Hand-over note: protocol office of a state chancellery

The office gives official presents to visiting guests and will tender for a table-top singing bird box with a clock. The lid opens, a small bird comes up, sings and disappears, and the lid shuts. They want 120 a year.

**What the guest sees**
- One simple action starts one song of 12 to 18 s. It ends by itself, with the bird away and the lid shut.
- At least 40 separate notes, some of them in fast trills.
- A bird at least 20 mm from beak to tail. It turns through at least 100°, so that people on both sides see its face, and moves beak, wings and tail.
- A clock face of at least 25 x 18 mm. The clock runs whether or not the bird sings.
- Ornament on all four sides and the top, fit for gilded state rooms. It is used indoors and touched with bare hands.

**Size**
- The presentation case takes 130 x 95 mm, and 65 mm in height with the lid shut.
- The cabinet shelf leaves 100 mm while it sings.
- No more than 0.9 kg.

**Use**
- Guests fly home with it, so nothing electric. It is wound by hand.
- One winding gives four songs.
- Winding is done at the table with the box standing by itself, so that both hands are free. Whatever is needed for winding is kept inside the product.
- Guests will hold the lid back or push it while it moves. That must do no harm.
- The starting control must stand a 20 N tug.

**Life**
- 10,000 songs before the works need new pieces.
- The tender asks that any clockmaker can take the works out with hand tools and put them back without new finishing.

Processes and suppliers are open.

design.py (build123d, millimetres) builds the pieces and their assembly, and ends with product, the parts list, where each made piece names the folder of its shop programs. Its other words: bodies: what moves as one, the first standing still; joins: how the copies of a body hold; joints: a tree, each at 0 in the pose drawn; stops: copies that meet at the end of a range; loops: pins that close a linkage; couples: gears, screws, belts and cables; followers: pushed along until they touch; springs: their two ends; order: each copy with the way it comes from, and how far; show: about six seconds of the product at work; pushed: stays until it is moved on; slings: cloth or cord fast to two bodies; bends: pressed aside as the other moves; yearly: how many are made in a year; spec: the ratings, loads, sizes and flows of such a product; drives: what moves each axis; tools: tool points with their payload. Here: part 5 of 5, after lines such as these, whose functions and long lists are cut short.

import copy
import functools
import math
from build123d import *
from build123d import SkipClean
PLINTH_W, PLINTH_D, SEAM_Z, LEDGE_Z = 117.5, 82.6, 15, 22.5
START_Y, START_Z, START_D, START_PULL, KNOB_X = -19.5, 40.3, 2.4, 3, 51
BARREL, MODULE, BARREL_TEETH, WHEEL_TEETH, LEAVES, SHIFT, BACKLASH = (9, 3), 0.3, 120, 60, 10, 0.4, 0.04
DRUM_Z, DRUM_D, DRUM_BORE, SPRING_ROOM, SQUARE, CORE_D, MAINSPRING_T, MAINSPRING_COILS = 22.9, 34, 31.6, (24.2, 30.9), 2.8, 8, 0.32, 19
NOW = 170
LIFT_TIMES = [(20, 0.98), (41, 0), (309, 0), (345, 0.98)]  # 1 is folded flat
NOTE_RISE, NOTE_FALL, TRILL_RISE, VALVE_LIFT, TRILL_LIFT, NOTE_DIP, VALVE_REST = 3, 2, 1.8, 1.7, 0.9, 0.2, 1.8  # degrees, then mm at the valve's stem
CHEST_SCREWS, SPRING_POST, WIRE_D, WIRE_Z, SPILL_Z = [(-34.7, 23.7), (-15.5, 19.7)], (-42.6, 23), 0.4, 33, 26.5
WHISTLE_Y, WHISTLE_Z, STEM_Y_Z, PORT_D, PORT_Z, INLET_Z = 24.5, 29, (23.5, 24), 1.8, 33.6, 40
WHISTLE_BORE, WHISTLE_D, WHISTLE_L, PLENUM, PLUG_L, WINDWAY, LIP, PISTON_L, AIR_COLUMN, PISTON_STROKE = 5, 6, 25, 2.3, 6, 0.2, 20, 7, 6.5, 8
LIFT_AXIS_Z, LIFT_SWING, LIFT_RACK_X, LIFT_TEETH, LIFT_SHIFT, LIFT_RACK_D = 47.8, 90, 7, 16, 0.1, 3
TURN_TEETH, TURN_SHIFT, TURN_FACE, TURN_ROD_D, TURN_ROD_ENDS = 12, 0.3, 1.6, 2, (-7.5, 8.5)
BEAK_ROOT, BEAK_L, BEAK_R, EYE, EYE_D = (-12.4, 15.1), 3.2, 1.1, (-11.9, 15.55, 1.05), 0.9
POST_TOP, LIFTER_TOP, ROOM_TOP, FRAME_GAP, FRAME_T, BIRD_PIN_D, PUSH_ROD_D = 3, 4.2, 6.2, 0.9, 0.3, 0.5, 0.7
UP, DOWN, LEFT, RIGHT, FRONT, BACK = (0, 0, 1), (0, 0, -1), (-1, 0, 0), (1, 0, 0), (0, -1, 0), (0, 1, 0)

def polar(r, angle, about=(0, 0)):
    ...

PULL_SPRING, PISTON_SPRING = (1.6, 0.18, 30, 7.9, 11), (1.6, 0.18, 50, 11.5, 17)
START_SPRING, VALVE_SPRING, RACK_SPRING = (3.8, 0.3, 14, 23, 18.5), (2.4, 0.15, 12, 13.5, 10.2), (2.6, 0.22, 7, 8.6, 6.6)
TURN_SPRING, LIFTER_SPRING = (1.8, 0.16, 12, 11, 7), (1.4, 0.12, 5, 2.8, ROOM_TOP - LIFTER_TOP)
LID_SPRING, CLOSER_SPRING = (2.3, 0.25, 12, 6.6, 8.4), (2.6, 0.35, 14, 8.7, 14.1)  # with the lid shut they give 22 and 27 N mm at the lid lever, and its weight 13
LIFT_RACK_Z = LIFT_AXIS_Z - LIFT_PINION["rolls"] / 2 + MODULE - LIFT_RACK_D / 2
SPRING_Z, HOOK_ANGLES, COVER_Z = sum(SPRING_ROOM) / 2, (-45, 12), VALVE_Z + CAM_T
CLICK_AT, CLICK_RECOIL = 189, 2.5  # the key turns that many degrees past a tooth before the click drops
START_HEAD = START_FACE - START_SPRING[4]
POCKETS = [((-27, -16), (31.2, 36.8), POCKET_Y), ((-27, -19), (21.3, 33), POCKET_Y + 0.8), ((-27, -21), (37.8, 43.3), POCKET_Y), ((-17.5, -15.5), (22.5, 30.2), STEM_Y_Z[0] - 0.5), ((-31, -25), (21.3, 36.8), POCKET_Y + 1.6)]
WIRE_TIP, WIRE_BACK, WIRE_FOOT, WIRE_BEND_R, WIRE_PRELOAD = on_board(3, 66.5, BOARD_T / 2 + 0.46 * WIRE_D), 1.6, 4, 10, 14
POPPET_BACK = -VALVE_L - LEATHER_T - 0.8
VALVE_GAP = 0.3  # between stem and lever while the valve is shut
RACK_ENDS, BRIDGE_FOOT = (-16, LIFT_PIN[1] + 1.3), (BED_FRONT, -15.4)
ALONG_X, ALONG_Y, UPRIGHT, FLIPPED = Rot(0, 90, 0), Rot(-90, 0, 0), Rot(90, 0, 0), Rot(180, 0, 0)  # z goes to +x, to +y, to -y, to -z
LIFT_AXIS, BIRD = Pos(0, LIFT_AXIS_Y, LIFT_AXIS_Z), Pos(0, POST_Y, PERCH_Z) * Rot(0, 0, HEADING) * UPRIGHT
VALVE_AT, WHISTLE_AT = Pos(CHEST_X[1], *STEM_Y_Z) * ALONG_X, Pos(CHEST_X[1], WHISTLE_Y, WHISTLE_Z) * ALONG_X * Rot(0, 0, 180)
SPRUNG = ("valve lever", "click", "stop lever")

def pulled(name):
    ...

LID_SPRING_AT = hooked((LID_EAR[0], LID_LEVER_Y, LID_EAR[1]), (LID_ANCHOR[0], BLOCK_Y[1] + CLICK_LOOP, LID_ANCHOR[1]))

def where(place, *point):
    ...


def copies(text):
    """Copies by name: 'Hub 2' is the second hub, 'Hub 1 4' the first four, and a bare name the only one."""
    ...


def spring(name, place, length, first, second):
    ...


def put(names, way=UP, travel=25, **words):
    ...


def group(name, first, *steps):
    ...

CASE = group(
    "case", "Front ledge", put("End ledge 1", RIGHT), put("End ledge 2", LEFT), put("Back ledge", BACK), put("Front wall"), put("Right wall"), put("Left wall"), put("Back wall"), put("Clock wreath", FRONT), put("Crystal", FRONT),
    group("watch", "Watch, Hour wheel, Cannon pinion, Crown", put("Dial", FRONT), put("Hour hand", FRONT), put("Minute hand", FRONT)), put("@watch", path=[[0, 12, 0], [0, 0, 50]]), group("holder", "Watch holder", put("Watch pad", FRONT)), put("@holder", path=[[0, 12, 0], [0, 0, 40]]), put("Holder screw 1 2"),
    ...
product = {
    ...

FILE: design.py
    "springs": [*(spring(f"Pull spring {k + 1}", pulled(name), PULL_SPRING[4], name, "case") for k, name in enumerate(SPRUNG)), spring("Piston spring", pulled("piston"), PISTON_SPRING[4], "piston", "case"),
                spring("Lid spring", LID_SPRING_AT, LID_SPRING[4], "lid lever", "case"), spring("Closer spring", pulled("lid closer"), CLOSER_SPRING[4], "lid closer", "case"),
                spring("Start spring", Pos(START_HEAD, START_Y, START_Z) * ALONG_X, START_SPRING[4], "start rod", "case"), spring("Valve spring", VALVE_AT * Pos(0, 0, POPPET_BACK), -VALVE_SPRING[4], "valve", "case"),
                spring("Rack spring", Pos(LIFT_RACK_X, RACK_ENDS[0], LIFT_RACK_Z) * UPRIGHT, RACK_SPRING[4], "lift rack", "case"), spring("Turn spring", LIFT_AXIS * ALONG_X * Pos(0, 0, TURN_ROD_ENDS[1]), TURN_SPRING[4], "turn rod", "carrier"),
                spring("Lifter spring", BIRD * Pos(0, LIFTER_TOP) * ALONG_Y, LIFTER_SPRING[4], "lifter", "bird"),
                {"copy": "Reservoir spring-1", "from": ["case", [*SPRING_POST, WIRE_Z]], "to": ["reservoir", [*WIRE_TIP, WIRE_Z]]},
                {"copy": "Mainspring-1", "from": ["arbor", [*polar(CORE_D / 2 + 0.2, HOOK_ANGLES[0], BARREL), SPRING_Z]], "to": ["barrel", [*polar(DRUM_BORE / 2 - 0.2, HOOK_ANGLES[1], BARREL), SPRING_Z]]}],
    "slings": [[name, "pump", "reservoir"] for name in copies("Side gusset 1 2, Front gusset")],  # each is fast to the frame too
    "bends": [copies("Flap 5, Spill pin")],
    # Nothing is electric. The watch has a spring of its own. The mainspring turns the barrel with 0.195 to 0.12 N m at about 4 rpm; being no motor, it stands under springs alone
    "drives": [{"joint": "minute hand", "by": copies("Watch, Cannon pinion"), "rated": 0.0005, "peak": 0.001, "speed": 0.1}],
    "tools": [{"on": "Upper beak-1", "at": where(BIRD, BEAK_ROOT[0] - BEAK_L, BEAK_ROOT[1], 0), "payload_kg": 0}],
    "order": [put("Front base", None), put("End base 1", RIGHT), put("End base 2", LEFT), put("Back base", BACK), put("Floor"), put("Sole 1 4", DOWN), group("key", "Key pipe", put("Key bow", BACK)), put("@key"), CASE, put("@case"), put("Plinth hinge pin 1", LEFT), put("Plinth hinge pin 2", RIGHT)],
    "show": [{"move": {"barrel": LIFT_TIMES[2][0] - NOW, "minute hand": 15}, "seconds": 1.8, "steady": True}, {"move": {"barrel": 360 - NOW}, "seconds": 1.1, "steady": True},
             {"move": {"plinth": 60}, "seconds": 0.6}, {"move": {"winding": 360 + CLICK_RECOIL}, "seconds": 0.7}, {"move": {"plinth": 0}, "seconds": 0.6}, {"move": {"start rod": START_PULL}, "seconds": 0.3},
             {"move": {"barrel": 360 + LIFT_TIMES[1][0] - NOW}, "seconds": 0.9, "steady": True}, {"move": {"start rod": 0, "barrel": 360, "minute hand": 30}, "seconds": 1.8, "steady": True}],
    "spec": {"size": [PLINTH_W, PLINTH_D, None], "grams": 700,  # the mass is an estimate
             "flows": [{"of": "air", "bar": 0.01, "in": [sum(POCKETS[1][0]) / 2, WHISTLE_Y, WHISTLE_Z], "out": where(WHISTLE_AT, 0, 0, PLENUM / 2), "open": {"valve": VALVE_LIFT - VALVE_GAP}, "shut": {"valve": 0}, "bore": 0.4}]}}
